Orchards, farms and small building sites still move soil, gravel and prunings by barrow, and can't find the hands for it. A growers' machinery ring wants a six-wheeled driverless carrier with a tipping hopper, to build for its members. It is loaded from above by shovel or small loader, follows a stored route by satellite position, and empties itself to the rear with nobody there.

It works outdoors in rain and mud, among people. It must stop when it touches someone, and anyone must be able to stop it from either side or from behind. If it dies on its route, people must be able to push it clear.

The ring's workshop is a tube and sheet fabricator with lathes and a milling machine. It has no moulds or press tools, and its deburring drum takes small pieces only.

| Need | Target or limit |
|---|---|
| Yearly volume | 60 |
| Payload | 150 kg of wet soil |
| Speed ahead | 1.5 m/s |
| Slope, laden | drive and hold on 10°; stop within 1 m going down, even without drive power |
| Turning | on the spot |
| Hopper | at least 120 litres; loading edge at most 1,500 mm high |
| Emptying | within 30 s; wet clay too, also standing 10° nose-down |
| Size, hopper down | 2,250 long, 1,400 wide, 1,600 mm high |
| Empty mass | at most 350 kg, for a light trailer |
| Clearance under the middle | at least 250 mm |
| Stone under one wheel, laden | 40 mm, without a hard knock |
| Battery units | at most 20 kg each, changed by one person |
| Supply and sealing | 48 V, as the members' chargers; IP55 |
| Tyres (given) | 4.00-8, 400 mm across |
| Satellite antennas (given) | two, 5/8-11 thread, at least 0.9 m apart |

# The design

**What the ground asks of the wheels**

I budget 265 kg for the empty vehicle. A tally of the parts comes nearer 300 kg, so I size everything for 450 kg laden. That puts 450 × 9.81 / 6 = 736 N on each wheel. On 10° the slope pulls with 450 × 9.81 × sin 10° = 767 N, and rolling on firm grass (0.08) adds about 350 N. The wheels must therefore push with 1,115 N.

The first choice is how to turn. Skid steering needs no pivots, but the four corner tyres scrub sideways 585 mm from the middle. At a friction of 0.8 that takes 4 × 0.8 × 736 × 0.585 = 1,380 Nm. Six wheels at their 80 Nm peak, on a half track of 0.5 m, give only 1,200 Nm. So the four corners steer and the middle pair stays fixed. Turning on the spot needs atan(585/500) = 49.5°. The controller allows 50°, and solid stops stand at 63°.

The steering axis passes through the middle of the tyre. With the stem over the fork legs, 75 mm inboard, a wheel's rated push of 200 N would load the steering with 15 Nm, on top of the tyre's own resistance to twisting. A V-shaped crown brings the stem outboard instead. What remains is the tyre twisting on the spot, about 0.8 × 736 × 0.033 = 19 Nm, taking 33 mm as the mean arm of its contact patch. A 200 W servo with a 50:1 gearbox gives 28 Nm, and 56 at peak.

Shafts or chains to wheels that steer and spring would need joints at every corner, so each wheel has its own motor. Driving directly, a motor that fits the 8 inch rim gives 9.4 Nm, too little. A fixed planet carrier between a 21-tooth sun and a 99-tooth ring multiplies that by 4.71. I rate the wheel at 40 Nm, so six push with 240 / 0.2 = 1,200 N. A spring-applied 12 Nm brake sits inside the stator. Six of them hold 12 × 4.71 × 6 / 0.2 = 1,700 N, 2.2 times the slope's pull.

For springing I take telescopic forks. A trailing arm would put its pivot well away from the wheel and sweep a larger circle when steered. Each fork has two chromed 28 mm steel tubes in aluminium legs, with oil damping. Twelve springs of 9.7 N/mm make 116 N/mm, so the payload sinks the body 13 mm. Of the 60 mm of upward travel, 47 remain.

**A hopper that must empty itself**

A flat floor with a tailgate would slide well, but the gate needs a latch that works unattended in mud. A fixed rear wall at 39.5° needs no gate, yet at 45° of tip it falls by only 5.5°. So the floor itself becomes a chute, rising at 12° to an open lip. Tipped, it falls at 33°. Wet soil and clay on polyethylene have a friction of 0.2 to 0.4 and slide from about 22°. A 3 mm HDPE liner covers the chute and takes the wear, so the pan under it can be 1 mm sheet. The liner reaches 60 mm past the lip. With 10 mm it would end, tipped, only about 10 mm behind the rear contact edge, and some soil might land on that edge.

Load and hopper need about 1,300 Nm at the hinge: 150 kg of soil 0.685 m ahead of it give 1,010, and the hopper the rest. The actuator's line passes 296 mm from the hinge, so it pushes with 1,300 / 0.296 = 4.4 kN. I buy a 6 kN, 48 V unit whose screw locks itself. It lies in a well under the hopper and pushes on a 60 × 25 × 3 bar between the hopper's runners. Lowered, the hopper rests on two rubber buffers.

The antennas stand on the hopper's front corners, clear of the load and 1,058 mm apart. Folding stays of steel tube guide their leads across the moving gap. They come straight at 48° of tip, which leaves 3° over.

**Where everything else goes**

The actuator fills the well at the rear and the electronics fill the bay ahead of it, so the batteries hang below in a tub between the wheels. One large pack would be too heavy to lift, so there are two of 16 kg. They slide out singly through a hatch in the left wall. Each wheel's lead is tied to both fork legs, loops beside the fork and enters the side beam through a gland.

A bolted aluminium frame would avoid weld distortion, but would leave many joints to work loose. At 60 a year I weld: mostly sawn 30 × 30 × 1.5 tube and laser-cut 1.2 mm sheet, folded on the brake. Holes that must line up are drilled in jigs, and those of the steering pads after welding. Powder can't reach the inside of the battery tub, so its sheets are galvanised. Large sheets don't fit the drum, so edges that a hand meets are broken by 0.3 mm with a hand tool, and edges in seams stay square. Most hub and fork pieces are turned or milled. Tyres, stators, magnets, brakes, bearings, gearmotors, actuator and most electronics are bought.

**Stopping among people**

Contact edges stand along all four sides. The vehicle runs at 1.5 m/s only ahead and with 2 m clear in front, and otherwise at 0.15 m/s. Stop buttons sit on both sides and at both rear corners. A release button opens the brakes for pushing. With flat packs, a 24 V socket beside it feeds them. Nobody on the route can be expected to bring a supply, so a 40 Wh reserve battery stands on the rear of the left side beam. Under its lid lies a 1.5 m lead with a plug for that socket.

With the brakes alone, laden and going down 10°, the vehicle gains speed to 1.67 m/s in the 0.1 s before they close. It then slows at (1,700 − 767) / 450 = 2.07 m/s². That makes 0.16 + 1.67² / (2 × 2.07) = 0.83 m. From 0.15 m/s the same sum gives 48 mm of the edge's 61 mm of give, before the travel that switches the edge. But both sums need every tyre to grip. With the centre of mass about 0.75 m up (an estimate), braking takes 1,700 × 0.75 / (4 × 0.585) = 545 N off each rear wheel. The 190 N left can't hold its brake's 283 N, so the rear tyres slide and both distances grow.

**Assembly and service**

The body is welded and coated first, then the hopper and stays. Hubs and forks are built on the bench and hung under the body. Batteries, electronics, actuator and hopper follow, and the contact edges come last. The inboard bead flange of each rim is bolted on, so a tyre comes off with the motor still shut. For work under the raised, empty hopper, a 10 mm steel prop swings up and the hopper is lowered onto it. A switch then limits the actuator to 2 kN.

**Check against the brief**

- Payload of 150 kg: carrying it met by the sums, keeping to it missed. A level fill of wet soil is about 300 kg, which needs more than the actuator's rated 6 kN, so loads must be limited by mass: load-sensing pins at the hinges and the actuator must weigh the hopper, lifted just off its buffers, and hold the brakes on above 150 kg. The pins' size, leads and amplifier have to be worked out.
- Speed: met, 430°/s at the wheel is 1.5 m/s.
- Following the route: not shown; receiver and computer are in the model, but keeping course under orchard trees is to be tested.
- Slope: driving met on firm grass, as the motors' 9.4 × 4.71 × 6 / 0.2 = 1,330 N, less a little gear loss, stand against 1,115; softer ground uses peak torque, and how long the motors bear its heat has to be worked out. Holding met, 2.2 times. Stopping not shown, as the rear tyres slide: the distance must be worked out from each wheel's load, and the front and middle brakes made stronger if it exceeds 1 m; in mud to be tested.
- Turning on the spot: met, 49.5° of the 50° allowed.
- Hopper: met, 165 litres to the lip and an edge at 1,334 mm.
- Emptying: the time is met, 246 mm at 10 mm/s being 25 s. Nose-down on 10° the chute falls at only 23°, so wet clay is to be tested. The tipped liner ends about 50 mm behind the rear contact edge.
- Size: met, 2,030 × 1,230 × 1,452 mm; tyres turned to 50° widen it to about 1,330. The edges moved below make it 2,090 × 1,380 mm.
- Mass: met by the estimate, 265 to about 300 kg; to be weighed.
- Clearance: met, 345 mm at rest and 285 with all springs fully in.
- Stone: met at a crawl on level ground with an even load, 47 mm; at full speed and on slopes to be tested.
- Battery units: met, 16 kg each.
- Supply: met, 48 V. IP55 is to be tested.
- Tyres and antennas: met, 4.00-8 and 5/8-11, with the antennas 1,058 mm apart.
- Stopping on touch: missed. Even where an edge is touched first, the stop on the brakes alone must be worked out anew, as on the slope. And the front and rear edges leave the body's outer corners bare, and tyres turned for spinning stand about 50 mm outside the side edges. At the front, the stay knees stand 12 mm and the lamps 22 mm behind the edge's nose, which suits a normal stop of about 10 mm (an estimate) but not one on the brakes alone. The moving hopper has no contact edge. The front and rear edges must run round the corners; whether the sonars see past them there is to be tested. The front edge must move out 60 mm, to 72 mm ahead of the knees, which is more than it gives. The side edges must move out 75 mm, so that at 50° of steering they lead the turned tyres by 25 mm; whether that is enough on the brakes alone is to be tested. The hopper needs its own edges along its underside, under the lower stays and beneath the liner's end, clear of the soil, to stop the actuator and run it back a little. The bends at the corners, the mounts and the hopper's leads have to be worked out together: side edges moved out alone would only add bare ends beside the front edge.
- Stop buttons: met. Pushing clear: partly met, on level ground, with about 350 N laden. On 10° it takes 1,115 N uphill, and downhill the vehicle pulls away with about 420 N once the brakes open; how to winch it or let it down by its rear towing eyes has to be worked out. With flat packs the reserve battery opens the brakes: 6 × 19 W for ten minutes is 19 Wh, so its 40 Wh leave room for cold and age. The packs don't charge it, and the members' own chargers give 48 V. So each vehicle must come with a small 24 V LiFePO4 charger that takes the lead's plug, and the members must use it every three months and after each use.

Two more trade-offs remain. At 8 kN the push bar would come close to yield, so I set the actuator drive's limit to 6 kN, which takes a quarter off the bar's stress and still exceeds the 4.4 kN needed. I want a load test at that limit. And hub motors and fork legs are a lot of work to make at 60 a year: 360 hubs and 720 legs, whose machine hours I have yet to set against the workshop's; bought ones deserve a look.

The model that follows has neither the load-sensing pins nor the new contact edges yet. I'm holding back its release for both, and for the stop on the brakes alone.

design.py (build123d, millimetres) builds the pieces and their assembly, and ends with product, the parts list, where each made piece names the folder of its shop programs. Its other words: bodies: what moves as one, the first standing still; joins: how the copies of a body hold; joints: a tree, each at 0 in the pose drawn; stops: copies that meet at the end of a range; loops: pins that close a linkage; couples: gears, screws, belts and cables; rolls: how it runs on the floor; springs: their two ends; cables: drawn only; order: each copy with the way it comes from, and how far; show: about six seconds of the product at work; along: threaded on before the wire is fixed; bends: pressed aside as the other moves; carries: the load of its use; yearly: how many are made in a year; spec: the ratings, loads, sizes and flows of such a product; drives: what moves each axis; tools: tool points with their payload. Part 1 of 5:

FILE: design.py
import functools
import math

from build123d import *


def sin(degrees):
    return math.sin(math.radians(degrees))


def cos(degrees):
    return math.cos(math.radians(degrees))


def tan(degrees):
    return math.tan(math.radians(degrees))


RIGHT, LEFT = SIDES = (-1, 1)  # +x is forward, toward the lamps
BASE = (Align.CENTER, Align.CENTER, Align.MIN)
TOP = (Align.CENTER, Align.CENTER, Align.MAX)
SLIP, TIGHT, LEAD_IN = 0.03, 0.01, 0.5  # off a shaft that slides into its seat; interference of a ball bearing's rings (k5, K7); chamfer of a bore
CLEAR = {3: 3.4, 4: 4.5, 5: 5.5, 6: 6.6, 8: 9, 10: 11}  # clearance holes, ISO 273

# ---- Wheel stations
AXLE_PITCH, HALF_TRACK, TYRE_D = 585, 500, 400
AXLE_Z = TYRE_D / 2
STATIONS = {
    "front right": (AXLE_PITCH, RIGHT), "front left": (AXLE_PITCH, LEFT),
    "rear right": (-AXLE_PITCH, RIGHT), "rear left": (-AXLE_PITCH, LEFT),
    "middle right": (0, RIGHT), "middle left": (0, LEFT),
}
AXLES = (-AXLE_PITCH, 0, AXLE_PITCH)
STEER_RANGE = 63  # to the end stops; the controller keeps within 50
DROOP, BUMP = 18, 60  # travel of a wheel from its unladen place, down and up
TIP_RANGE = 45  # the stays come straight at 48

# ---- Body
HALF_LENGTH, HALF_WIDTH, SILL_Z, DECK_Z = 870, 535, 605, 840
SKIN, FLOOR_T, BELLY_T, PLATE, LUG_T, PAD_T, BEND_R = 1.2, 1.2, 1, 2, 6, 8, 2
EDGE_BREAK = 0.3  # on sheet edges that a hand meets after welding; those in seams stay square
IN_X, IN_Y = HALF_LENGTH - SKIN, HALF_WIDTH - SKIN
FLOOR_Z, RAIL_TOP = SILL_Z + FLOOR_T, DECK_Z - SKIN
RAIL, RAIL_WALL, RAIL_Y = 30, 1.5, 428  # square frame tube
RAIL_IN, RAIL_OUT = RAIL_Y - RAIL / 2, RAIL_Y + RAIL / 2
SEAM_Y, SEAM_GAP = 439, 0.5  # welded seam between a side beam and the middle body
WALL_Y = RAIL_IN - SKIN
BULKHEAD_OFF, CABLE_WAY, CABLE_WAY_R, CABLE_WAY_AT = 70, (76, 124), 20, (472, 725)  # each side of an axle; its window, and that window's y and z
HAND_HOLE, HAND_HOLES = 100, [(x, CABLE_WAY_AT[1]) for x in (-780, -460, 0)]  # to the rear switches, the rear steering plug and the middle gland
PAD_Z, POST_PAD_Y = FLOOR_Z + PAD_T, (398, 480)
GLAND_AT = (-52, 461)  # from the axle, from the middle plane
BUFFER_X, BUFFER_BAR, FRONT_BAR_X, WELL_BAR_X, BEARER_Y = 185, 60, 765, -360, 220
BAY_WALL_X = BUFFER_X - RAIL / 2
BAY_X = (BAY_WALL_X + BUFFER_BAR, FRONT_BAR_X - RAIL / 2)  # opening over the electrics
DECK_REAR, LID_X, LID_Y = WELL_BAR_X - RAIL / 2, (212, 771), SEAM_Y - 1
TOP_SEAM, SPARE_Y, TOP_SPARES, FRONT_SPARES = 85, 450, (-790, -690, -440), (668, 790)  # a side beam's welded seam, and its blanked mounting points
WELL_DRAINS, DRAIN_D = [(x, side * 402) for x in (-370, 150) for side in SIDES], 10
BAY_DRAINS = [(x, side * 200) for x in (218, 690) for side in SIDES]  # into the belly
GASKET_T, NUT_HEAD = 1.5, 1  # a cover seats on the heads of its rivet nuts, and so squeezes its foam by a third
LID_FOAM, SPACER_HEAD = 6, 4  # the lid's 2 mm of squeeze take up the warp of the welded frame
LID_TOP = RAIL_TOP + SPACER_HEAD + PLATE
LID_ROWS, LID_END_X, LID_ENDS = (266, 416, 566, 716), (221, 761), (-385, -225, -75, 75, 225, 385)
LID_SCREWS = [(x, side * RAIL_Y) for x in LID_ROWS for side in SIDES] + [(x, y) for x in LID_END_X for y in LID_ENDS]
SERVO_COVER, SERVO_WINDOW, SERVO_SCREWS, SERVO_COVER_Y = (144, 88), (90, 66), (120, 56), 490  # over each steering gearmotor
BEAM = (60, 40, 2.5)  # tube of the hinge beam and the actuator beam
BELLY_Z, BELLY_X, BELLY_Y, BELLY_LEAN = 345, (-510, 645), 325, 14
BELLY_SLANT = (SILL_Z - BELLY_Z - BELLY_T * sin(BELLY_LEAN)) / cos(BELLY_LEAN)
BELLY_SLOT = (40, 68, 65, 5)  # x, up the wall, length, width
BELLY_VENTS, VENT_HOLE = [(x, 55) for x in (210, 325, 580)], 6  # in the right wall
GUSSET_X, GUSSET_Z, GUSSET_LEAN, GUSSET_FLANGE = (-295, 255), 420, 32, 15
BELLY_DRAINS = [(x, 0) for x in (-480, 200)]
BAFFLE = (105, 16, 34, 12, 14)  # behind each slot: length, depth, height, how far above the slot it starts, and its flange
REAR_REACH, OUTRIGGER_LAP = 130, 100  # the rear edge stands that far behind the tail, so its nose leads the hopper's spouts by 56
OUTRIGGER_Y, REAR_BAR_X, REAR_BAR_Z = WALL_Y - RAIL / 2, NUT_HEAD + RAIL / 2 - HALF_LENGTH - REAR_REACH, FLOOR_Z + RAIL / 2
OUTRIGGER = OUTRIGGER_LAP - HALF_LENGTH - REAR_BAR_X - RAIL / 2

# ---- Hopper
PAN_Z, PAN_X, PAN_Y, RIM_Z, LIP_Z = 940, (-615, 360), 272.5, 1333, 1212
SIDE_LEAN, FRONT_SLOPE, REAR_SLOPE, SPOUT_DROP = 27, 39.5, 39.5, 20
SPOUT_X, SPOUT_LENGTH, SIDE_RIB_X = -690, 350, -105
RIB, RIB_WALL = 25, 1.5
RIB_Y = PAN_Y - RIB / 2
SIDE_SLANT = (RIM_Z - PAN_Z) / cos(SIDE_LEAN)
FRONT_SLANT = (RIM_Z - PAN_Z) / sin(FRONT_SLOPE)
REAR_SLANT = (LIP_Z - PAN_Z) / sin(REAR_SLOPE)
CHUTE_SLOPE, CHUTE_RIB_Y, LIP_OVER = 12, 120, 3  # tipped, the chute falls at 33; on its liner wet soil and clay (friction 0.2 to 0.4) slide from 22
CHUTE_SLANT = (LIP_Z - PAN_Z) / sin(CHUTE_SLOPE)
CHUTE_X = PAN_X[0] - REAR_SLANT * cos(REAR_SLOPE) + CHUTE_SLANT * cos(CHUTE_SLOPE)
RIM_X = PAN_X[1] + FRONT_SLANT * cos(FRONT_SLOPE)
RIM_Y = PAN_Y + SIDE_SLANT * sin(SIDE_LEAN)
LIP_Y = PAN_Y + (LIP_Z - PAN_Z) * tan(SIDE_LEAN)
PAN_T = 1  # the liner takes the wear
LINER_T, LINER_GAP, LINER_OVER, LINER_HOLE, LINER_SLOT = 3, 4, 60, 10.5, (28, 14)  # the slots let it grow by 9 toward the lip
LINER_STRIP, LINER_WASHER = (30, 1.5), (5.3, 30, 1.5)
LINER_HOLES = [(LINER_GAP + LINER_STRIP[0] / 2, y) for y in (-225, -75, 75, 225)]  # up the chute and across it
LINER_SLOTS = [(x, way * y) for x, y in ((390, 265), (765, 305), (1140, 345)) for way in (-1, 0, 1)]
RIM_CORNER = 1.5 * RIB_WALL
UNDER_RIM = PAN_Z + (SIDE_SLANT - RIB + RIM_CORNER) * cos(SIDE_LEAN) - (SKIN + RIB - RIM_CORNER) * sin(SIDE_LEAN) - RIM_CORNER
UNDER_PAN = PAN_Z - RIB
LUG_H, LUG_R, PIN_D, PIN_PLAY, EYE_W, EYE_GAP = 38, 20, 20, 0.2, 25, 28
HINGE = (-595, 876)  # x, z
FLOOR_TUBES = (HINGE[0], CHUTE_X + RIB / 2)
NOTCH_X = HINGE[0] - BEAM[1] / 2
BUFFER_D, BUFFER_H = 50, 80  # squeezed by 5 when the actuator is shut, the two bear the laden hopper
HINGE_BUSH_D, EYE_WALL = 25, 3

# ---- Tipping actuator
ACTUATOR_FOOT, ACTUATOR_EYE = (-355, 663), (90, UNDER_PAN - LUG_H)
ACTUATOR_BEAM = (-420, FLOOR_Z + BEAM[1] / 2)
PUSH_BAR, PUSH_LUG_TOE = (60, RIB, 3), 4  # the hopper's tube over the rod eye, and the upright ends of its lugs' feet
ACTUATOR_LENGTH = math.dist(ACTUATOR_FOOT, ACTUATOR_EYE)
ACTUATOR_TUBE, ACTUATOR_ROD, ACTUATOR_MOTOR_Y = 54, 30, -68
EYE_THREAD, EYE_NECK, EYE_SHANK, EYE_ROD_END, EYE_SETTING = 16, 25, 70, 44, 7  # M16 x 1.5; lengths from the pin; half a turn is 2 mm at the buffers

# ---- Stays
STAY_Y, STAY_H, STAY_WALL, STAY_END, STAY_PIN_D, SLEEVE_D = 485, 45, 1.5, 25, 16, 22
LOWER_STAY, UPPER_STAY, LOWER_STAY_W, UPPER_STAY_W, KNEE_GAP = 755, 400, 30, 25, 47
BRACKET_H, BRACKET_W, BRACKET_GAP, BRACKET_T = 63, 50, 44, 3
STAY_FOOT, STAY_HEAD = (150, DECK_Z + BRACKET_H), (660, UNDER_RIM - BRACKET_H)


def heading(a, b):
    """Slope in degrees of the line from a to b, both (x, z)."""
    return math.degrees(math.atan2(b[1] - a[1], b[0] - a[0]))


def tipped(point):
    """Where an (x, z) of the hopper lies at full tip."""
    arm, slope = math.dist(HINGE, point), heading(HINGE, point) + TIP_RANGE
    return HINGE[0] + arm * cos(slope), HINGE[1] + arm * sin(slope)


STAY_SPAN = math.dist(STAY_FOOT, STAY_HEAD)
STAY_SLOPE = heading(STAY_FOOT, STAY_HEAD) - math.degrees(math.acos((LOWER_STAY**2 + STAY_SPAN**2 - UPPER_STAY**2) / (2 * LOWER_STAY * STAY_SPAN)))
KNEE = (STAY_FOOT[0] + LOWER_STAY * cos(STAY_SLOPE), STAY_FOOT[1] + LOWER_STAY * sin(STAY_SLOPE))

# ---- Prop for the empty hopper: swung up past upright, it leans on the prop bar, which is then lowered into its fork
# Off its rest it holds the actuator to 2 kN. Its supports would bear 8 kN from it all the same, above the drive's limit of 6: the prop's 9.5 kN then give 175 MPa in the prop bar, 165 in the well bar and 115 in the actuator beam.
PROP_AT, PROP_Y, PROP_T, PROP_GAP, PROP_CHEEK_T = (WELL_BAR_X + RAIL / 2 + LUG_H, RAIL_TOP - RAIL / 2), 175, 10, 11, 4
PROP_FORK, PROP_HORN, PROP_CATCH = 17, 12, 12  # from its middle to the long horn, that horn's width, and the short horn's height
PROP_BAR, PROP_BAR_X, PROP_REST_X = (RIB, 50, 2), -200, -70
PROP_CORNER = 1.5 * PROP_BAR[2]
PROP_MEETS = tipped((PROP_BAR_X + RIB / 2 - PROP_CORNER, UNDER_PAN + PROP_CORNER))
PROP_REACH = math.dist(PROP_AT, PROP_MEETS)
PROP_RANGE = heading(PROP_AT, PROP_MEETS) + math.degrees(math.asin((PROP_FORK - PROP_CORNER) / PROP_REACH))

# ---- Fork: the legs stand LEG_X each side of the axle and LEG_Y inboard of the tyre's middle
LEG_X, LEG_Y = 65, 75
CROWN_Z, CROWN_H, CROWN_ROOF, CROWN_BOSS, STEM_BOSS, STEM_BOSS_H = 487, 33, 4, 42, 56, 43
CROWN_TOP = CROWN_Z + CROWN_H
TUBE_SEAT, CAP_HOLE, STEM_RECESS = 27.89, 25.5, 32
TUBE_D, TUBE_BORE, TUBE_LENGTH, TUBE_THREAD = 27.94, 24, 254, 25  # M25 x 1 in both ends
TUBE_Z = CROWN_TOP - CROWN_ROOF - TUBE_LENGTH
LEG_Z, LEG_LENGTH, LEG_D, LEG_COLLAR, LEG_SEAT = 150, 271, 36, 42, 34
LEG_BORE, LEG_FLOOR, LEG_FOOT, WIPER_D, WIPER_H, WIPER_SEAT, GUIDE_D, GUIDE_LENGTH = 28.5, 45, 35, 36, 5, 8, 31, 87
SEAL_CLIP, FOOT_WASHER, ROD_KEY, ROD_SOCKET = (37.4, 1, 1.1), (6.2, 10, 1), 6.1, 6  # the clip's groove, thickness and width of the groove
THREAD_DEPTH, CAP_KEY, CAP_SOCKET, PLUG_PINS, PLUG_PIN_D, ROD_THREAD, ORIFICE_R, ORIFICE_D = 11, 8.1, 7, 18, 3, 14, 9.5, 2
PLUG_FLANGE, PLUG_H, CAP_DEPTH, RING_T, REBOUND_H, ROD_D, PISTON_H = 3, 7, 12, 4, 10, 12, 4
RUBBER_D, RUBBER_BORE = 2 * ORIFICE_R - ORIFICE_D, ROD_D - 0.4  # both stops grip the rod and leave the orifices free
PISTON_Z = TUBE_Z + PLUG_H + DROOP + REBOUND_H
SPRING_D, SPRING_WIRE, SPRING_COILS, SPRING_FREE = 23, 3.8, 31, 227  # 9.7 N/mm: the twelve bear the empty body 20 short of free
SPRING_Z = PISTON_Z + PISTON_H
SPRING_LENGTH = CROWN_TOP - CAP_DEPTH - SPRING_Z
BRIDGE_H, BRIDGE_T, BRIDGE_BOSS, BRIDGE_END, PINCH_X, SLIT = 60, 30, 44, 99, 91, 2
AXLE_SLEEVE, SLEEVE_FLANGE, SLEEVE_FLANGE_T = 32, 38, 3
CROWN_BOLTS, CROWN_PLATE, CROWN_POST = (-36, -12, 12, 36), (110, 80, 12), (80, 40, 3)

# ---- Steering
STEM_D, STEM_END, STEM_COLLAR, STEM_FILLET, STEM_TOP = 25, 10.5, 4, 0.6, PAD_Z - 5
STEM_Z = CROWN_Z + STEM_BOSS_H
STEM_WASHER, STEM_SEAT = (10.5, 28, 4), STEM_END - 0.5  # the washer bridges the crown's bore, clear of the stem's end
HEAD_D, HEAD_FLANGE, HEAD_FLANGE_T, HEAD_SPIGOT, HEAD_Z = 56, 84, 8, 55, 532
HEAD_BEARINGS, LOCK_NUT = (STEM_Z + STEM_COLLAR, 586), (38, 7)  # taper rollers back to back, set by a KM 5 nut
STOP_TOOTH, STOP_BORE, STOP_H, REBATE_D, REBATE_H, REBATE_CORNER = 40, 49, 7, 41, 6, 4  # a tooth of 40 degrees under the head tube runs in a rebate of the crown
GEARBOX, GEARBOX_PILOT, GEARBOX_PCD, GEARBOX_SHAFT = 60, 50, 70, 14  # 60 mm planetary gearbox flange
GEARMOTOR_H = 195

# ---- Hub motor: z runs outboard from the tyre's middle
TYRE_W, KNOBS, BEAD_D, RIM_D, BEAD_Z, RIM_FLANGE = 92, 36, 202, 226, 32, 4  # 8 inch rim for a 4.00-8 tyre
RIM_END, RIM_BORE, RING_D, WEB_BORE, WEB_Z, VALVE_R, VALVE_H = 39, 178, 180, 156, 13, 95.5, 32
COVER_Z, BADGE_D, BADGE_Z, COVER_PCD, COVER_SCREWS, COVER_SEAT = 52, 134, 55, 166, 9, 45.5
COVER_POCKET, COVER_WALL = (46, 146), 3
INNER_PCD, INNER_SEAT, INNER_FACE, INNER_BOSS, SEAL_D, SEAL_W = 188, -40, -37, -56, 40, 5
BEAD_LEAD, FLANGE_BORE, FLANGE_BACK, SHIELD_HOLE = 196, 173, 210, 8  # the cone that leads the beads on; the bolted flange
RIM_THREAD, VALVE_THREAD, AIR_Z, COVER_RECESS, HALL_THREAD, PLANET_PIN_D, PLANET_PIN_HEAD = 12, 8, 11, 9.5, 5.5, 10, 14
O_RING, O_GROOVE, O_DEPTH, OUTER_O_Z, INNER_O_Z = 2, 2.65, 1.55, 35.5, -29.6
MODULE, SUN_TEETH, PLANET_TEETH, BACKLASH, GEAR_Z = 1.5, 21, 39, 0.1, (23, 33)  # steel, packed with grease between partition and outer cover
RING_TEETH = SUN_TEETH + 2 * PLANET_TEETH
PLANET_R = MODULE * (SUN_TEETH + PLANET_TEETH) / 2
PLANET_BEARING_Z, CARRIER_Z, CARRIER_HEX, OUTER_BEARING_Z = GEAR_Z[0], (33.5, 41.5), 17, 42
AXLE_END, AXLE_SEAT, AXLE_BORE, LEAD_Z, KEY_LENGTH = -114, 20, 10, -32, 25
BRIDGE_FACE = BRIDGE_T / 2 - LEG_Y
STATOR_D, STATOR_BORE, STATOR_Z, STATOR_SLOTS, STATOR_WEB = 148, 100, (-25, -3), 18, (-27, -20)
STATOR_SEAT, STATOR_RECESS, STATOR_FLANGE, DOWEL, DOWEL_AT = 28, 86, 112, (3, 10), (-52.5, 0)  # the dowel clocks the stator to the Hall board
HUB_PLUG, HUB_PLUG_Y, HUB_PLUG_EARS, TAIL_PLUG_H, TAIL_NOSE = (38, 9, 4), 25.5, 46, 4.5, (35, 6.6, 3.5)
PHASE_X, PHASE_Z, PHASE_HOLE, PHASE_SLEEVE = (7, 12, 17), -28.7, 3, (2, 2.9, 15)
MAGNET_D, MAGNET_Z, MAGNETS, CUP_D, CUP_Z, CUP_BOSS = 164, (-26, -2), 20, 168, (4, 7), 8
AIR_GAP, MAGNET_T, MAGNET_GAP = 0.7, 2.5, 5.5  # the rest of the ring is its steel back
ROTOR_Z, ROTOR_HUB, ROTOR_FLANGE, ROTOR_PILOT, ROTOR_PCD = -13, 48, 64, 38, 54
ROTOR_SQUARE, ROTOR_NOSE = 38, 5  # four flats 29 wide take the brake's 12 Nm at 10 MPa
GEAR_SEAL, PARTITION_Z, PARTITION_SHOULDER = (36, 47, 7), (18, 20), 152  # shaft, outside and width of the seal
RIM_WELL, RIM_WELL_Z = 186, (-16, 22)  # between the bead seats, with flanks of 45 degrees
SUN_BORE, SUN_SHANK, SUN_SEAT = 20.6, 27, (10, 22)
SUN_FIT = SUN_SHANK + 0.07
BRAKE_D, BRAKE_END, BRAKE_PCD, BRAKE_THREAD = 93.5, -1, 76, 11
HALL_Z, HALL_R, HALL_SPAN, HALL_SCREW_R, HALL_SCREW_ANGLE, BOARD_T = -31, (40, 79), 120, 47.5, 45, 1.6
BEARINGS = {"6000": (10, 26, 8), "6002": (15, 32, 9), "6005": (25, 47, 12), "6804": (20, 32, 7), "32005": (25, 47, 15)}
CARRIER_BOSS_Z = PLANET_BEARING_Z + BEARINGS["6000"][2]

# ---- Fittings on the outside
EDGE_H, EDGE_REACH, EDGE_CAP = 42, 80, 3
SIDE_EDGE, SIDE_EDGE_Z, SIDE_EDGE_SCREWS = 1720, 680, (-800, -400, 0, 400, 800)
FRONT_EDGE, FRONT_EDGE_Z, FRONT_EDGE_SCREWS = 840, 641, (-330, 0, 330)
REAR_EDGE, REAR_STOP_AT, REAR_SONAR_AT = 890, (465, 775), (488, 705)  # y, z on the tail of each side beam
RESCUE_AT, RELEASE_AT = (400, 790), (460, 790)  # on the left skin
EDGE_WEB = 3
STOP_AT, LEAD_IN_AT = (256, 799), (148, 796)  # x, z on each side
SONAR_AT, LAMP_AT, KEY_AT, SOCKET_AT = (488, 728), (362, 757), (-140, 746), (-203, 749)  # y, z on the front
LAMP_FEET, LAMP_THREAD = [Pos(side * 30, 0) for side in SIDES], 11
HORN_AT, HORN_Z, HORN_DRIVER, HORN_FEET, HORN_BRACKET_T = (722, 302), 921, 112, (-30, 30), 3
RODS, ROD_H, WHIP_AT, WHIP_H = [(803, y) for y in (-141, -47, 47, 141)], 205, (803, -398), 395
DOME_AT, DOME_D, DOME_PLATE, DOME_FOOT, DOME_FOOT_H, POST_D, POST_H = (790, 529), 146, 4, 78, 14, 18, 74
SWITCH_AT, SWITCH_FEET, SWITCH_GAP = (100, -RIB_Y), (-27, 27), 7
LIMIT_Y, LIMIT_FEET, LIMIT, VANE_T, VANE_R, VANE_GAP = -165, (-32, 32), (24, 48, 24), 3, 28, 4
PROP_SWITCH_Y = -(PROP_T + LIMIT[0]) / 2 - VANE_GAP  # from the prop's middle
HORN_NUTS = [(HORN_AT[0], side * HORN_AT[1] + y) for side in SIDES for y in HORN_FEET]
SWITCH_NUTS = [(SWITCH_AT[0] + x, SWITCH_AT[1]) for x in SWITCH_FEET]
GROMMET_HOLE = {4: 12, 8: 16}  # by the cable's diameter
LAMP_LEAD, HORN_LEAD, EDGE_LEADS = (838, 398), (640, 302), [(835, -490), (835, 490), (835, -462), (-835, -490)]
WELL_LEADS, WELL_LEAD_Z = {ACTUATOR_MOTOR_Y: 8, -300: 4, -330: 4, 120: 4}, 745  # y: diameter

# ---- Batteries and electrics
PACK, PACK_X, PACK_FOOT, PACK_NOTCH = (150, 295, 195), 380, (170, 24), (70, 60, 55)  # two in a row; they slide out singly to the left
PACK_Z = BELLY_Z + BELLY_T + RIB + SKIN
FOAM, FOAM_SQUEEZED = (14, 140, 3), 2  # a pad at each end of the row
TRAY_X, TRAY_Y, TRAY_H, TRAY_LIP, TRAY_STOP = PACK_FOOT[0] / 2 + 1, PACK[1] + FOAM_SQUEEZED, PACK_FOOT[1] + 1, 9.5, 24
STRAP_W, STRAP_H, STRAP_SCREW_X = 26, 20, 30
HATCH, HATCH_UP, HATCH_LAP, HATCH_BEARER, BEARER_OFF = (180, 212), 130, 18, 642, 55  # in the belly's left wall, between the wheels
HATCH_SCREWS = [(way * (HATCH[0] + HATCH_LAP) / 2, y) for way in (-1, 1) for y in (-90, 0, 90)]
ISOLATOR_AT, ISOLATOR_D, ISOLATOR_DEPTH, ISOLATOR_FLANGE = (170, 150), 54, 10, (76, 76, 4)  # x, and up the same wall; its case and the hole for its terminals
ISOLATOR_SCREWS = [(a * 28, b * 28) for a in (-1, 1) for b in (-1, 1)]
PACK_LEADS = [(265, y) for y in (-223, -191, -159, -127)]
RESERVE, RESERVE_AT = (80, 70, 100), TOP_SPARES[:2]  # the reserve battery's box, and the two spare points on the left that it stands on
MOUNT_H, MOUNTS = 20, [(x, side * 260) for x in (250, 730) for side in SIDES]
SHELF_X, SHELF_Y, SHELF_T, SHELF_SLOT = (235, 745), 385, 4, (265, -175, 36, 124)
SHELF_Z = FLOOR_Z + MOUNT_H + SHELF_T
FOOT_T, FOOT_OFF = 3, 7
UNITS = {  # length, width, height and places on the electronics plate
    "Servo drive": (150, 90, 36, [(x, 0, 90) for x in (282, 380, 478, 576, 674)]),
    "Main fuse": (60, 36, 30, [(335, -140, 0)]),
    "Contactor": (60, 56, 62, [(x, -140, 0) for x in (430, 525)]),
    "Charge relay": (60, 46, 45, [(620, -140, 0)]),
    "Fuse block": (170, 70, 40, [(392, -228, 0)]),
    "Brake chopper": (120, 70, 35, [(572, -228, 0)]),
    "Rescue relay": (62, 46, 35, [(695, -222, 0)]),
    "Brake relay": (60, 46, 35, [(705, -140, 90)]),
    "Actuator drive": (100, 70, 30, [(305, -325, 0)]),
    "Converter": (130, 80, 40, [(455, -325, 0)]),
    "Safety relay": (146, 46, 70, [(630, -325, 0)]),
    "Sonar unit": (110, 70, 35, [(320, 315, 0)]),
    "Computer": (140, 110, 50, [(490, 185, 0)]),
    "Receiver": (100, 76, 30, [(660, 165, 0)]),
    "Router": (110, 80, 28, [(640, 295, 0)]),
    "Amplifier": (100, 70, 35, [(480, 320, 0)]),
}
CONTROLLER, CONTROLLER_AT, CONTROLLER_HOLES, PILLAR_D, PILLAR_H = (120, 90), (320, 190), (110, 80), 4.2, 10
CONTROLLER_PLUGS = {"supply": (-40, 36), "right lamp": (-20, 36), "left lamp": (0, 36), "computer": (20, 36), "drives": (38, 36),
                    "down": (-38, -36), "tip": (-19, -36), "sonars": (0, -36), "charger": (19, -36), "safety": (38, -36), "brakes": (53, 16)}
HALL_PLUG = (0, 56)


# ================================================================ Sketches that several pieces use
def half_section(*corners):
    """Half section of a turned piece about z. A corner is (diameter, z), or (diameter, z, chamfer)."""
    points = [Vector(d / 2, z) for d, z, *_ in corners]
    outline = []
    for k, (point, corner) in enumerate(zip(points, corners)):
        if len(corner) == 2:
            outline.append(point)
        else:
            outline += [point + (other - point).normalized() * corner[2] for other in (points[k - 1], points[(k + 1) % len(points)])]
    with BuildSketch(Plane.XZ) as sketch:
        with BuildLine():
            Polyline(*outline, close=True)
        make_face()
    return sketch.sketch


def polygon(plane, *corners):
    """A closed outline on a plane."""
    with BuildSketch(plane) as sketch:
        with BuildLine():
            Polyline(*corners, close=True)
        make_face()
    return sketch.sketch


def folded(plane, corners, thickness, radius=BEND_R):
    """Section of a folded sheet. The corners run along one face; the metal lies to their left."""
    points = [Vector(p) for p in corners]
    ways = [(b - a).normalized() for a, b in zip(points, points[1:])]
    lefts = [Vector(-way.Y, way.X) for way in ways]
    steps = [lefts[0], *((a + b) / (1 + a.dot(b)) for a, b in zip(lefts, lefts[1:])), lefts[-1]]
    backs = [p + step * thickness for p, step in zip(points, steps)]
    with BuildSketch(plane) as sketch:
        with BuildLine():
            Polyline(*points, *backs[::-1], close=True)
        make_face()
        for a, b, front, back in zip(ways, ways[1:], points[1:], backs[1:]):
            inner, outer = (back, front) if a.cross(b).Z > 0 else (front, back)
            fillet(sketch.vertices().sort_by_distance(inner)[0], radius)
            fillet(sketch.vertices().sort_by_distance(outer)[0], radius + thickness)
    return sketch.sketch


def gear_outline(teeth, z, thinning, tip=1.0, root=1.25):
    """Involute teeth of 20 degrees, with one tooth on +x."""
    pitch = MODULE * teeth / 2
    base, outer, inner = pitch * cos(20), pitch + tip * MODULE, pitch - root * MODULE

    def half_tooth(r):
        slope = math.acos(min(base / r, 1))
        return math.degrees((math.pi * MODULE / 2 - thinning) / (2 * pitch) + tan(20) - math.radians(20) - math.tan(slope) + slope)

    def spot(r, angle):
        return r * cos(angle), r * sin(angle)

    foot = max(base, inner)
    with BuildSketch() as tooth:
        with BuildLine():
            for hand in SIDES:
                ThreePointArc(*(spot(r, hand * half_tooth(r)) for r in (foot, (foot + outer) / 2, outer)))
            ThreePointArc(*(spot(outer, k * half_tooth(outer)) for k in (-1, 0, 1)))
            Polyline(*(spot(r, hand * half_tooth(foot)) for r, hand in ((foot, -1), (inner - 1, -1), (inner - 1, 1), (foot, 1))))
        make_face()
    with BuildSketch(Plane.XY.offset(z)) as sketch:
        Circle(inner)
        with PolarLocations(0, teeth):
            add(tooth.sketch)
    return sketch.sketch


def housing(bearing, tight=2 * TIGHT):
    """Bore and depth of the seat that a bearing is pressed into; aluminium, which grows when warm, is cut tighter."""
    return BEARINGS[bearing][1] - tight, BEARINGS[bearing][2]


def journal(bearing):
    """Diameter of the shaft that a bearing is pressed onto."""
    return BEARINGS[bearing][0] + TIGHT


def lead_in(d):
    """Radii and height of the cone that chamfers a bore's mouth."""
    return d / 2, d / 2 + LEAD_IN, LEAD_IN


def round_end(width, length, plane=Plane.XY):
    """A strip with a half circle about the origin, running to y = -length."""
    with BuildSketch(plane) as sketch:
        Circle(width / 2)
        Rectangle(width, length, align=(Align.CENTER, Align.MAX))
    return sketch.sketch


def sector(radius, angle, plane):
    """A slice of a disc about the origin, its middle on +y."""
    with BuildSketch(plane) as sketch:
        with BuildLine():
            arc = CenterArc((0, 0), radius, 90 - angle / 2, angle)
            Polyline(arc @ 1, (0, 0), arc @ 0)
        make_face()
    return sketch.sketch


def tube_section(width, height, wall, x):
    with BuildSketch(Plane.YZ.offset(x)) as sketch:
        RectangleRounded(width, height, 1.5 * wall)
        RectangleRounded(width - 2 * wall, height - 2 * wall, 0.5 * wall, mode=Mode.SUBTRACT)
    return sketch.sketch


def sawn_tube(width, height, wall, length, start=(0, 0), end=(0, 0)):
    """Rectangular tube along x from 0 to length. start, end: mitre (about z) and bevel (about y) of the two cuts."""
    with BuildPart() as tube:
        extrude(tube_section(width, height, wall, -50), length + 100, dir=(1, 0, 0))
        for x, (mitre, bevel), keep in ((0, start, Keep.TOP), (length, end, Keep.BOTTOM)):
            split(bisect_by=Plane((x, 0, 0), z_dir=(1, -tan(mitre), -tan(bevel))), keep=keep)
    return tube.part


def edge_outline():
    """Bull-nosed section of a safety edge: x outward from the body, y up."""
    half = EDGE_H / 2
    with BuildSketch() as sketch:
        with BuildLine():
            Polyline((28, half), (0, half), (0, -half), (28, -half))
            ThreePointArc((28, half), (52, half - 2.5), (EDGE_REACH - 6, 10))
            ThreePointArc((EDGE_REACH - 6, 10), (EDGE_REACH, 0), (EDGE_REACH - 6, -10))
            ThreePointArc((EDGE_REACH - 6, -10), (52, 2.5 - half), (28, -half))
        make_face()
    return sketch.sketch


# ================================================================ Body: built in the vehicle's own frame unless it is a tube
def make_floor():
    with BuildPart() as floor:
        with BuildSketch():
            RectangleRounded(2 * IN_X, 2 * IN_Y, BEND_R + 0.5)
            with Locations((NOTCH_X, 0)):
                Rectangle(HALF_LENGTH, 2 * WALL_Y, align=(Align.MAX, Align.CENTER), mode=Mode.SUBTRACT)
            with Locations(PACK_LEADS):
                Circle(GROMMET_HOLE[8] / 2, mode=Mode.SUBTRACT)
            with Locations(WELL_DRAINS):
                Circle(DRAIN_D / 2, mode=Mode.SUBTRACT)
            with Locations([(x, side * HALF_TRACK) for x in (-AXLE_PITCH, AXLE_PITCH) for side in SIDES]):
                Circle(HEAD_SPIGOT / 2 + 0.25, mode=Mode.SUBTRACT)
                with PolarLocations(GEARBOX_PCD / 2, 4, 45):
                    Circle(CLEAR[6] / 2, mode=Mode.SUBTRACT)
            with Locations([(x + GLAND_AT[0], side * GLAND_AT[1]) for x in AXLES for side in SIDES]):
                Circle(8.5, mode=Mode.SUBTRACT)
            with Locations(EDGE_LEADS + BAY_DRAINS):
                Circle(GROMMET_HOLE[4] / 2, mode=Mode.SUBTRACT)
            with Locations(MOUNTS):
                Circle(CLINCH[6][0] / 2, mode=Mode.SUBTRACT)
        extrude(amount=FLOOR_T)
    return floor.part


def make_lower_rail():
    return sawn_tube(RAIL, RAIL, RAIL_WALL, 2 * IN_X)


def make_upper_rail():
    """Ends short of the front panel's bend."""
    with BuildPart() as rail:
        add(sawn_tube(RAIL, RAIL, RAIL_WALL, 2 * IN_X - BEND_R - 1))
        with Locations([(IN_X + x, 0, RAIL / 2) for x in LID_ROWS]):
            Hole(RIVET_NUT[5][0] / 2, RAIL / 2)
    return rail.part


def make_cross_tube():
    return sawn_tube(RAIL, RAIL, RAIL_WALL, 2 * RAIL_IN)


FRONT_BAR_HOLES = [(RAIL_IN + y, FRONT_BAR_X - LID_END_X[1], RAIL / 2) for y in LID_ENDS]
BUFFER_BAR_X = BAY_WALL_X + BUFFER_BAR / 2
BUFFER_BAR_HOLES = {5: [(RAIL_IN + y, BUFFER_BAR_X - LID_END_X[0], RAIL / 2) for y in LID_ENDS],
                    10: [(RAIL_IN + side * RIB_Y, BUFFER_BAR_X - BUFFER_X, RAIL / 2) for side in SIDES]}


def make_front_bar():
    with BuildPart() as bar:
        add(make_cross_tube())
        with Locations(FRONT_BAR_HOLES):
            Hole(RIVET_NUT[5][0] / 2, RAIL / 2)
    return bar.part


def make_buffer_bar():
    """Carries the buffers and the rear edge of the bay's lid."""
    with BuildPart() as bar:
        add(sawn_tube(BUFFER_BAR, RAIL, RAIL_WALL, 2 * RAIL_IN))
        for d, spots in BUFFER_BAR_HOLES.items():
            with Locations(spots):
                Hole(RIVET_NUT[d][0] / 2, RAIL / 2)
    return bar.part


def make_well_bar():
    return sawn_tube(RAIL, RAIL, RAIL_WALL, 2 * WALL_Y)


REAR_BAR_HOLES = [(WALL_Y + y, RAIL / 2, 0) for y in FRONT_EDGE_SCREWS]


def make_rear_bar():
    """Ties the two outriggers; carries the rear edge and the towing eyes."""
    with BuildPart() as bar:
        add(make_well_bar())
        with Locations([Pos(spot) * Rot(-90, 0, 0) for spot in REAR_BAR_HOLES]):
            Hole(RIVET_NUT[5][0] / 2, RAIL / 2)
    return bar.part


def make_outrigger():
    """Lapped onto the tail of a side beam, level with its lower rail."""
    return sawn_tube(RAIL, RAIL, RAIL_WALL, OUTRIGGER)


def make_well_bearer():
    return sawn_tube(RAIL, RAIL, RAIL_WALL, BAY_WALL_X - SKIN - WELL_BAR_X - RAIL / 2)


def make_actuator_beam():
    return sawn_tube(*BEAM, 2 * WALL_Y)


def make_hinge_beam():
    with BuildPart() as beam:
        add(sawn_tube(BEAM[1], BEAM[0], BEAM[2], 2 * WALL_Y))
        with Locations([(WALL_Y + LIMIT_Y + y, 0, BEAM[0] / 2) for y in LIMIT_FEET]):
            Hole(RIVET_NUT[5][0] / 2, BEAM[0] / 2)
    return beam.part


def make_bulkhead():
    """Ties the two rails of a side beam to its skin; the window is the cable way. x: from the middle plane, y: height."""
    with BuildPart() as bulkhead:
        extrude(polygon(Plane.XY, (RAIL_OUT, FLOOR_Z), (IN_Y, FLOOR_Z), (IN_Y, RAIL_TOP), (RAIL_OUT, RAIL_TOP), (RAIL_OUT, RAIL_TOP - RAIL),
                        (RAIL_IN + SKIN, RAIL_TOP - RAIL), (RAIL_IN + SKIN, FLOOR_Z + RAIL), (RAIL_OUT, FLOOR_Z + RAIL)), PLATE, dir=(0, 0, 1))
        with BuildSketch():
            with Locations(CABLE_WAY_AT):
                RectangleRounded(*CABLE_WAY, CABLE_WAY_R)
        extrude(amount=PLATE, mode=Mode.SUBTRACT)
    return bulkhead.part


PAD_GLAND = Pos(GLAND_AT[0], HALF_TRACK - GLAND_AT[1])


def floor_pad(inner, outer):
    """Doubles the floor from bulkhead to bulkhead. Its origin lies over the right-hand tyre's middle; +y is inboard."""
    with BuildPart() as pad:
        with BuildSketch():
            with Locations((0, HALF_TRACK - (inner + outer) / 2)):
                RectangleRounded(2 * BULKHEAD_OFF - PLATE, outer - inner, 3)
        extrude(amount=PAD_T)
        with Locations(PAD_GLAND):
            Hole(8)  # M16 x 1.5 for the gland
    return pad.part


def make_post_pad():
    """Lies under the floor, and spreads the moment of a middle fork."""
    return floor_pad(*POST_PAD_Y)


def make_steering_pad():
    with BuildPart() as pad:
        add(floor_pad(RAIL_OUT, IN_Y))
        with Locations((0, 0, PAD_T)):
            Hole(HEAD_SPIGOT / 2 + 0.15)
            with PolarLocations(GEARBOX_PCD / 2, 4, 45):
                Hole(CLEAR[6] / 2)
    return pad.part


def make_beam_wall():
    """Inner wall of a side beam along the well and the rear notch. x: forward, y: height."""
    with BuildPart() as wall:
        with Locations((-IN_X, FLOOR_Z)):
            Box(IN_X + BAY_WALL_X - SKIN, RAIL_TOP - FLOOR_Z, SKIN, align=Align.MIN)
        with Locations(HAND_HOLES):
            Hole(HAND_HOLE / 2)
    return wall.part


def make_bay_wall():
    """Keeps the open well from the electrics."""
    with BuildPart() as wall:
        with BuildSketch():
            with Locations((0, FLOOR_Z)):
                Rectangle(2 * RAIL_IN, RAIL_TOP - FLOOR_Z, align=(Align.CENTER, Align.MIN))
            for y, d in WELL_LEADS.items():
                with Locations((y, WELL_LEAD_Z)):
                    Circle(GROMMET_HOLE[d] / 2, mode=Mode.SUBTRACT)
        extrude(amount=SKIN)
    return wall.part


def make_rear_panel(edges_broken=True):
    with BuildPart() as panel:
        with BuildSketch():
            with Locations((0, SILL_Z)):
                Rectangle(2 * WALL_Y, HINGE[1] - LUG_H - SILL_Z, align=(Align.CENTER, Align.MIN))
                with GridLocations(340, 0, 3, 1):  # drains of the well
                    RectangleRounded(50, 24, 5, mode=Mode.SUBTRACT)
        extrude(amount=SKIN)
        if edges_broken:
            chamfer(panel.edges().filter_by(Plane.XY).filter_by_position(Axis.Y, FLOOR_Z, FLOOR_Z + RAIL), EDGE_BREAK)
            chamfer(panel.edges().group_by(Axis.Y)[-1].sort_by(Axis.Z)[0], EDGE_BREAK)
    return panel.part


@functools.cache
def make_right_skin():
    with BuildPart() as skin:
        corners = [(-HALF_LENGTH, -WALL_Y), (-HALF_LENGTH, -HALF_WIDTH), (HALF_LENGTH, -HALF_WIDTH), (HALF_LENGTH, -SEAM_Y - SEAM_GAP)]
        extrude(folded(Plane.XY.offset(SILL_Z), corners, SKIN), RAIL_TOP - SILL_Z, dir=(0, 0, 1))
        with Locations(Plane.XZ.offset(HALF_WIDTH)):
            with Locations(STOP_AT):
                Hole(11.25, SKIN)  # 22 mm push button, IEC 60947-5-1
            with Locations(LEAD_IN_AT):
                Hole(GROMMET_HOLE[4] / 2, SKIN)
            with Locations([(x, SIDE_EDGE_Z) for x in SIDE_EDGE_SCREWS]):
                Hole(CLINCH[5][0] / 2, SKIN)
        with Locations(Plane.YZ.offset(HALF_LENGTH)):
            with Locations((-SONAR_AT[0], SONAR_AT[1])):
                Hole(11, SKIN)
            with Locations([(-SPARE_Y, z) for z in FRONT_SPARES]):
                Hole(RIVET_NUT[5][0] / 2, SKIN)
        with Locations(Plane.YZ.offset(-IN_X)):
            with Locations((-REAR_STOP_AT[0], REAR_STOP_AT[1])):
                Hole(11.25, SKIN)
            with Locations((-REAR_SONAR_AT[0], REAR_SONAR_AT[1])):
                Hole(11, SKIN)
    return skin.part


def make_left_skin():
    with BuildPart() as skin:
        add(mirror(make_right_skin(), Plane.XZ, mode=Mode.PRIVATE))
        with Locations(Plane.XZ.offset(-IN_Y)):
            with Locations(RESCUE_AT, RELEASE_AT):
                Hole(10.2, SKIN)
    return skin.part


def make_front_panel():
    with BuildPart() as panel:
        corners = [(HALF_LENGTH, SILL_Z), (HALF_LENGTH, DECK_Z), (LID_X[1] + 1, DECK_Z)]
        extrude(folded(Plane.XZ, corners, SKIN), SEAM_Y, both=True)
        with Locations(Plane.YZ.offset(HALF_LENGTH)):
            with Locations([(side * LAMP_AT[0], LAMP_AT[1]) for side in SIDES]):
                with Locations(LAMP_FEET):
                    Hole(CLEAR[6] / 2, SKIN)
            with Locations(KEY_AT, SOCKET_AT):
                Hole(10.2, SKIN)
            with Locations([(y, FRONT_EDGE_Z) for y in FRONT_EDGE_SCREWS]):
                Hole(CLINCH[5][0] / 2, SKIN)
        with Locations(Plane.XY.offset(DECK_Z)):
            with Locations(RODS):
                Hole(5.15, SKIN)
            with Locations(WHIP_AT):
                Hole(CLEAR[6] / 2, SKIN)
            with Locations([(LAMP_LEAD[0], side * LAMP_LEAD[1]) for side in SIDES]):
                Hole(GROMMET_HOLE[4] / 2, SKIN)
    return panel.part


def beam_top(start, end, inner, spares=()):
    """One of the three sheets on the left beam; turned over it is the right one."""
    with BuildPart() as top:
        with BuildSketch() as outline:
            add(polygon(Plane.XY, (start, inner), (end, inner), (end, HALF_WIDTH), (start, HALF_WIDTH)))
            for x in {start, end} & {-HALF_LENGTH, HALF_LENGTH}:
                fillet(outline.vertices().sort_by_distance((x, HALF_WIDTH))[0], BEND_R + SKIN)
            for x in (-AXLE_PITCH, AXLE_PITCH):
                if start < x < end:
                    with Locations((x, SERVO_COVER_Y)):
                        RectangleRounded(*SERVO_WINDOW, 3, mode=Mode.SUBTRACT)
                        with GridLocations(*SERVO_SCREWS, 2, 2):
                            Circle(RIVET_NUT[5][0] / 2, mode=Mode.SUBTRACT)
            for x in spares:
                with Locations((x, SPARE_Y)):
                    Circle(RIVET_NUT[5][0] / 2, mode=Mode.SUBTRACT)
        extrude(amount=SKIN, dir=(0, 0, 1))
    return top.part


def make_beam_top():
    return beam_top(TOP_SEAM + SEAM_GAP, HALF_LENGTH, SEAM_Y + SEAM_GAP)


def make_middle_top():
    return beam_top(DECK_REAR, TOP_SEAM, SEAM_Y + SEAM_GAP)


def make_rear_top():
    return beam_top(-HALF_LENGTH, DECK_REAR - SEAM_GAP, WALL_Y, TOP_SPARES)


def make_servo_cover():
    with BuildPart() as cover:
        with BuildSketch():
            RectangleRounded(*SERVO_COVER, 6)
            with GridLocations(*SERVO_SCREWS, 2, 2):
                Circle(CLEAR[5] / 2, mode=Mode.SUBTRACT)
        extrude(amount=SKIN)
    return cover.part


def make_servo_gasket():
    with BuildPart() as gasket:
        with BuildSketch():
            RectangleRounded(*SERVO_COVER, 6)
            RectangleRounded(*SERVO_WINDOW, 3, mode=Mode.SUBTRACT)
            with GridLocations(*SERVO_SCREWS, 2, 2):
                Circle(RIVET_NUT[5][1] / 2 + 0.5, mode=Mode.SUBTRACT)
        extrude(amount=GASKET_T)
    return gasket.part


def make_deck(edges_broken=True):
    """Three windows open on the well; the actuator rises through the middle one."""
    start = WELL_BAR_X + RAIL / 2
    with BuildPart() as deck:
        with BuildSketch():
            with Locations((DECK_REAR, 0)):
                Rectangle(LID_X[0] - 1 - DECK_REAR, 2 * SEAM_Y, align=(Align.MIN, Align.CENTER))
            with Locations((start, 0)):
                RectangleRounded(485, 2 * BEARER_Y - RAIL, 6, align=(Align.MIN, Align.CENTER), mode=Mode.SUBTRACT)
            with Locations([(start, side * (BEARER_Y + RAIL / 2 + 45)) for side in SIDES]):
                RectangleRounded(390, 90, 6, align=(Align.MIN, Align.CENTER), mode=Mode.SUBTRACT)
            with Locations([(BUFFER_X, side * RIB_Y) for side in SIDES]):
                Circle(RIVET_NUT[10][1] / 2 + 1, mode=Mode.SUBTRACT)
            with Locations(SWITCH_NUTS):
                Circle(CLINCH[5][0] / 2, mode=Mode.SUBTRACT)
        extrude(amount=SKIN)
        if edges_broken:
            windows = [wire for face in deck.faces().filter_by(Plane.XY) for wire in face.inner_wires().sort_by(SortBy.LENGTH)[-3:]]
            chamfer([edge for wire in windows for edge in wire.edges()], EDGE_BREAK)
            chamfer(deck.edges().group_by(Axis.X)[0].sort_by(Axis.Z)[-1], EDGE_BREAK)
    return deck.part


def make_bay_lid():
    """Screwed down on its foam over the electrics, and proud of the deck so that rain runs off; the horns stand on it."""
    with BuildPart() as lid:
        with BuildSketch():
            with Locations((sum(LID_X) / 2, 0)):
                RectangleRounded(LID_X[1] - LID_X[0], 2 * LID_Y, 3)
            with Locations(LID_SCREWS):
                Circle(CLEAR[5] / 2, mode=Mode.SUBTRACT)
            with Locations(HORN_NUTS):
                Circle(CLINCH[5][0] / 2, mode=Mode.SUBTRACT)
            with Locations([(HORN_LEAD[0], side * HORN_LEAD[1]) for side in SIDES]):
                Circle(GROMMET_HOLE[4] / 2, mode=Mode.SUBTRACT)
        extrude(amount=PLATE)
    return lid.part


def make_bay_gasket():
    with BuildPart() as gasket:
        with BuildSketch():
            with Locations((sum(LID_X) / 2, 0)):
                RectangleRounded(LID_X[1] - LID_X[0], 2 * LID_Y, 3)
            with Locations((sum(BAY_X) / 2, 0)):
                RectangleRounded(BAY_X[1] - BAY_X[0], 2 * RAIL_IN, 5, mode=Mode.SUBTRACT)
            with Locations(LID_SCREWS):
                Circle(RIVET_NUT[5][1] / 2, mode=Mode.SUBTRACT)
        extrude(amount=LID_FOAM)
    return gasket.part

def make_belly(edges_broken=True):
    """Bottom and sides of the battery tub, which is vented and drained; z = 0 is its underside."""
    flare = BELLY_SLANT * sin(BELLY_LEAN)
    depth = BELLY_SLANT * cos(BELLY_LEAN)
    flat = (BEND_R + BELLY_T) * tan(45 - BELLY_LEAN / 2)
    with BuildPart() as belly:
        corners = [(-BELLY_Y - flare, depth), (-BELLY_Y, 0), (BELLY_Y, 0), (BELLY_Y + flare, depth)]
        extrude(folded(Plane.YZ.offset(BELLY_X[0]), corners, BELLY_T), BELLY_X[1] - BELLY_X[0], dir=(1, 0, 0))
        for side in SIDES:
            wall = Plane((0, side * BELLY_Y, 0), x_dir=(1, 0, 0), z_dir=(0, -cos(BELLY_LEAN), side * sin(BELLY_LEAN)))
            for x, way in zip(BELLY_X, (-1, 1)):
                extrude(polygon(wall, (x, flat), (x + way * flare, BELLY_SLANT), (x, BELLY_SLANT)), BELLY_T, dir=wall.z_dir * side)
            with BuildSketch(wall):
                with Locations(BELLY_SLOT[:2]):
                    SlotOverall(*BELLY_SLOT[2:])
                if side == RIGHT:
                    with Locations(BELLY_VENTS):
                        Circle(VENT_HOLE / 2)
                else:
                    with Locations(ISOLATOR_AT):
                        Circle(ISOLATOR_D / 2)
                        with Locations(ISOLATOR_SCREWS):
                            Circle(RIVET_NUT[5][0] / 2)
                    with Locations((PACK_X, HATCH_UP)):
                        RectangleRounded(*HATCH, 5)
                        with Locations(HATCH_SCREWS):
                            Circle(RIVET_NUT[5][0] / 2)
            extrude(amount=2 * BELLY_T, both=True, mode=Mode.SUBTRACT)
        if edges_broken:  # the hatch and both slots
            openings = [wire for face in belly.faces() for wire in face.inner_wires() if len(wire.edges()) > 1]
            chamfer([edge for wire in openings for edge in wire.edges()], EDGE_BREAK)
        with Locations(BELLY_DRAINS):
            Hole(DRAIN_D / 2)
    return belly.part


def make_belly_end():
    """y runs up its slope from the belly's bottom edge."""
    low = BELLY_T / cos(BELLY_LEAN)
    with BuildPart() as end:
        with BuildSketch() as outline:
            add(polygon(Plane.XY, *[(side * (BELLY_Y - low + y * sin(BELLY_LEAN)), y) for side, y in ((-1, low), (1, low), (1, BELLY_SLANT), (-1, BELLY_SLANT))]))
            fillet(outline.vertices().group_by(Axis.Y)[0], BEND_R + 1)
        extrude(amount=BELLY_T, dir=(0, 0, 1))
    return end.part


def make_vent_baffle():
    """A hood inside a slot, which turns the wheels' spray down the wall. y runs up the wall from the slot, and z into the tub."""
    length, depth, height, above, flange = BAFFLE
    with BuildPart() as baffle:
        extrude(folded(Plane.YZ, [(above + flange, BELLY_T), (above, BELLY_T), (above, depth), (above - height, depth)], BELLY_T), length / 2, both=True)
    return baffle.part


def make_belly_gusset():
    """Braces the belly's wall to the floor, on which it lies with a foot. x runs up its flanged edge from the wall."""
    flat, point = BEND_R + SKIN, GUSSET_LEAN - BELLY_LEAN
    length, wall = (SILL_Z - GUSSET_Z) / cos(GUSSET_LEAN), (SILL_Z - GUSSET_Z - flat) / cos(BELLY_LEAN)
    angle = [(0, GUSSET_FLANGE), (0, 0), (2 * flat, 0)]
    foot = Plane((length, 0, 0), x_dir=(-cos(GUSSET_LEAN), -sin(GUSSET_LEAN), 0), z_dir=(-sin(GUSSET_LEAN), cos(GUSSET_LEAN), 0))
    with BuildPart() as gusset:
        extrude(polygon(Plane.XY, (flat / tan(point), flat), (length - flat * tan(GUSSET_LEAN) - flat / cos(GUSSET_LEAN), flat), (wall * cos(point), wall * sin(point))), SKIN, dir=(0, 0, 1))
        extrude(folded(Plane.YZ.offset(25), angle, SKIN), length - 65, dir=(1, 0, 0))
        extrude(folded(foot.offset(20), angle, SKIN), 45, dir=foot.z_dir)
    return gusset.part


def make_crown_post():
    return sawn_tube(*CROWN_POST, SILL_Z - PAD_T - CROWN_TOP)


def make_crown_plate():
    """y = 0 is the middle crown's underside."""
    with BuildPart() as plate:
        with BuildSketch():
            RectangleRounded(*CROWN_PLATE[:2], 8, align=(Align.CENTER, Align.MIN))
        extrude(amount=CROWN_PLATE[2])
        with Locations([(x, CROWN_H / 2, CROWN_PLATE[2]) for x in CROWN_BOLTS]):
            Hole(3)  # M6
    return plate.part


def make_lug():
    with BuildPart() as lug:
        extrude(round_end(2 * LUG_R, LUG_H), LUG_T)
        with Locations((0, 0, LUG_T)):
            Hole((PIN_D + PIN_PLAY) / 2)
    return lug.part


def make_actuator_lug():
    """Its origin is the pin; the notch sits on the actuator beam's upper front corner."""
    face = ACTUATOR_BEAM[0] + BEAM[0] / 2 - ACTUATOR_FOOT[0]
    top = ACTUATOR_BEAM[1] + BEAM[1] / 2 - ACTUATOR_FOOT[1]
    with BuildPart() as lug:
        with BuildSketch():
            with BuildLine():
                nose = CenterArc((0, 0), LUG_R, -55, 155)
                Polyline(nose @ 1, (face - 50, top + 8), (face - 50, top), (face, top), (face, top - 34), (face + 6, top - 34), nose @ 0)
            make_face()
            Circle((PIN_D + PIN_PLAY) / 2, mode=Mode.SUBTRACT)
        extrude(amount=LUG_T, dir=(0, 0, 1))
    return lug.part


# ================================================================ Hopper
def make_hopper_pan(edges_broken=True):
    """Chute, floor and front in one sheet, which holds 165 litres to the lip; z = 0 is the floor's underside."""
    walls = ((CHUTE_X, -1, CHUTE_SLOPE, CHUTE_SLANT, LIP_Y), (PAN_X[1], 1, FRONT_SLOPE, FRONT_SLANT, RIM_Y))
    rear, front = [(x + way * slant * cos(slope), slant * sin(slope)) for x, way, slope, slant, _ in walls]
    with BuildPart() as pan:
        extrude(folded(Plane.XZ, [rear, (CHUTE_X, 0), (PAN_X[1], 0), front], PAN_T), PAN_Y, both=True)
        for x, way, slope, slant, half in walls:
            wall = Plane((x, 0, 0), x_dir=(way * cos(slope), 0, sin(slope)), z_dir=(-way * sin(slope), 0, cos(slope)))
            flat = (BEND_R + PAN_T) * tan(slope / 2)
            for side in SIDES:
                extrude(polygon(wall, (flat, side * PAN_Y), (slant, side * half), (slant, side * PAN_Y)), PAN_T, dir=wall.z_dir)
            if way < 0:
                with Locations(wall.offset(PAN_T)):
                    with Locations(LINER_HOLES + LINER_SLOTS):
                        Hole(RIVET_NUT[5][0] / 2, 2 * PAN_T)
        if edges_broken:  # inside the front rim
            chamfer(pan.edges().sort_by(Axis.Z)[-1], EDGE_BREAK)
    return pan.part


def make_chute_liner():
    """Held under a strip at the chute's foot, and free to creep under washers above it. x runs up the chute."""
    end = CHUTE_SLANT + LINER_OVER
    wide = PAN_Y + end * sin(CHUTE_SLOPE) * tan(SIDE_LEAN)
    with BuildPart() as liner:
        with BuildSketch() as outline:
            add(polygon(Plane.XY, *[(x, side * (half - LINER_GAP)) for x, side, half in
                                    ((LINER_GAP, -1, PAN_Y), (end, -1, wide), (end, 1, wide), (LINER_GAP, 1, PAN_Y))]))
            fillet(outline.vertices(), 5)
            with Locations(LINER_HOLES):
                Circle(LINER_HOLE / 2, mode=Mode.SUBTRACT)
            with Locations(LINER_SLOTS):
                SlotOverall(*LINER_SLOT, mode=Mode.SUBTRACT)
        extrude(amount=LINER_T, dir=(0, 0, 1))
    return liner.part


def make_liner_strip():
    """Keeps the load from getting under the liner."""
    with BuildPart() as strip:
        with BuildSketch():
            with Locations((LINER_HOLES[0][0], 0)):
                RectangleRounded(LINER_STRIP[0], 2 * (PAN_Y - LINER_GAP), 5)
            with Locations(LINER_HOLES):
                Circle(CLEAR[5] / 2, mode=Mode.SUBTRACT)
        extrude(amount=LINER_STRIP[1])
    return strip.part


def make_hopper_side(edges_broken=True):
    """y runs up the side from the floor's edge; its foot reaches down to the runner's round corner."""
    lean, foot = cos(SIDE_LEAN) / tan(REAR_SLOPE), 1
    spout = (SIDE_SLANT - (SPOUT_X - PAN_X[0]) * tan(SPOUT_DROP)) / (1 + lean * tan(SPOUT_DROP))
    rear, back = PAN_X[0] + SKIN * sin(SIDE_LEAN) / tan(REAR_SLOPE), SKIN * sin(SIDE_LEAN) / tan(FRONT_SLOPE)  # set back for the corner seams
    with BuildPart() as side:
        extrude(polygon(Plane.XY, (rear + lean * foot, -foot), (PAN_X[1] - back - lean * foot, -foot), (RIM_X - back, SIDE_SLANT), (SPOUT_X, SIDE_SLANT),
                        (rear - lean * spout, spout)), SKIN, dir=(0, 0, 1))
        if edges_broken:  # along the rim, the spout and the free rear edge
            chamfer(side.edges().filter_by(Plane.XY).filter_by(lambda edge: edge.center().X < PAN_X[1] and edge.center().Y > 0), EDGE_BREAK)
    return side.part


RIM_START = SPOUT_X + RIB / 2 * tan(SPOUT_DROP / 2)
RIM_MITRE = math.degrees(math.atan(cos(SIDE_LEAN) / tan(FRONT_SLOPE)))
RIM_BEVEL = math.degrees(math.atan(sin(SIDE_LEAN) / tan(FRONT_SLOPE)))
RIM_LENGTH = RIM_X - RIB / 2 * tan(RIM_MITRE) - (SKIN + RIB / 2) * tan(RIM_BEVEL) - RIM_START
FRONT_RIM = 2 * (RIM_Y + RIB)


@functools.cache
def make_right_rim():
    return sawn_tube(RIB, RIB, RIB_WALL, RIM_LENGTH, (-SPOUT_DROP / 2, 0), (RIM_MITRE, -RIM_BEVEL))


def make_left_rim():
    with BuildPart() as rim:
        add(mirror(make_right_rim(), Plane.XY, mode=Mode.PRIVATE))
    return rim.part


def make_spout_rim():
    return sawn_tube(RIB, RIB, RIB_WALL, SPOUT_LENGTH, (SPOUT_DROP / 2, 0))


def make_front_rim():
    return sawn_tube(RIB, RIB, RIB_WALL, FRONT_RIM)


def make_lip_tube():
    return sawn_tube(RIB, RIB, RIB_WALL, 2 * LIP_Y)


def make_side_rib():
    return sawn_tube(RIB, RIB, RIB_WALL, SIDE_SLANT - RIB + 7, (0, -30))


FRONT_KNEE, REAR_KNEE = RIB / 2 * tan(FRONT_SLOPE / 2), RIB / 2 * tan(REAR_SLOPE / 2)


def make_runner():
    return sawn_tube(RIB, RIB, RIB_WALL, PAN_X[1] - PAN_X[0] + FRONT_KNEE + REAR_KNEE, (0, REAR_SLOPE / 2), (0, -FRONT_SLOPE / 2))


def make_front_rib():
    return sawn_tube(RIB, RIB, RIB_WALL, FRONT_SLANT - RIB + FRONT_KNEE, (0, FRONT_SLOPE / 2))


def make_rear_rib():
    return sawn_tube(RIB, RIB, RIB_WALL, REAR_SLANT + LIP_OVER - RIB + REAR_KNEE, (0, REAR_SLOPE / 2))


CHUTE_KNEE, CHUTE_BEVEL = RIB / 2 * tan(CHUTE_SLOPE), REAR_SLOPE - CHUTE_SLOPE


def make_chute_rib():
    """From a floor tube to the lip tube."""
    length = CHUTE_KNEE + CHUTE_SLANT - (RIB - LIP_OVER) / cos(CHUTE_BEVEL) + RIB / 2 * tan(CHUTE_BEVEL)
    return sawn_tube(RIB, RIB, RIB_WALL, length, (0, CHUTE_SLOPE), (0, -CHUTE_BEVEL))


def make_floor_tube():
    return sawn_tube(RIB, RIB, RIB_WALL, 2 * RIB_Y - RIB)


def make_prop_bar():
    """Stands on edge between the runners, in the room under the chute."""
    return sawn_tube(*PROP_BAR, 2 * RIB_Y - RIB)


def make_push_bar():
    return sawn_tube(*PUSH_BAR, 2 * RIB_Y - RIB)
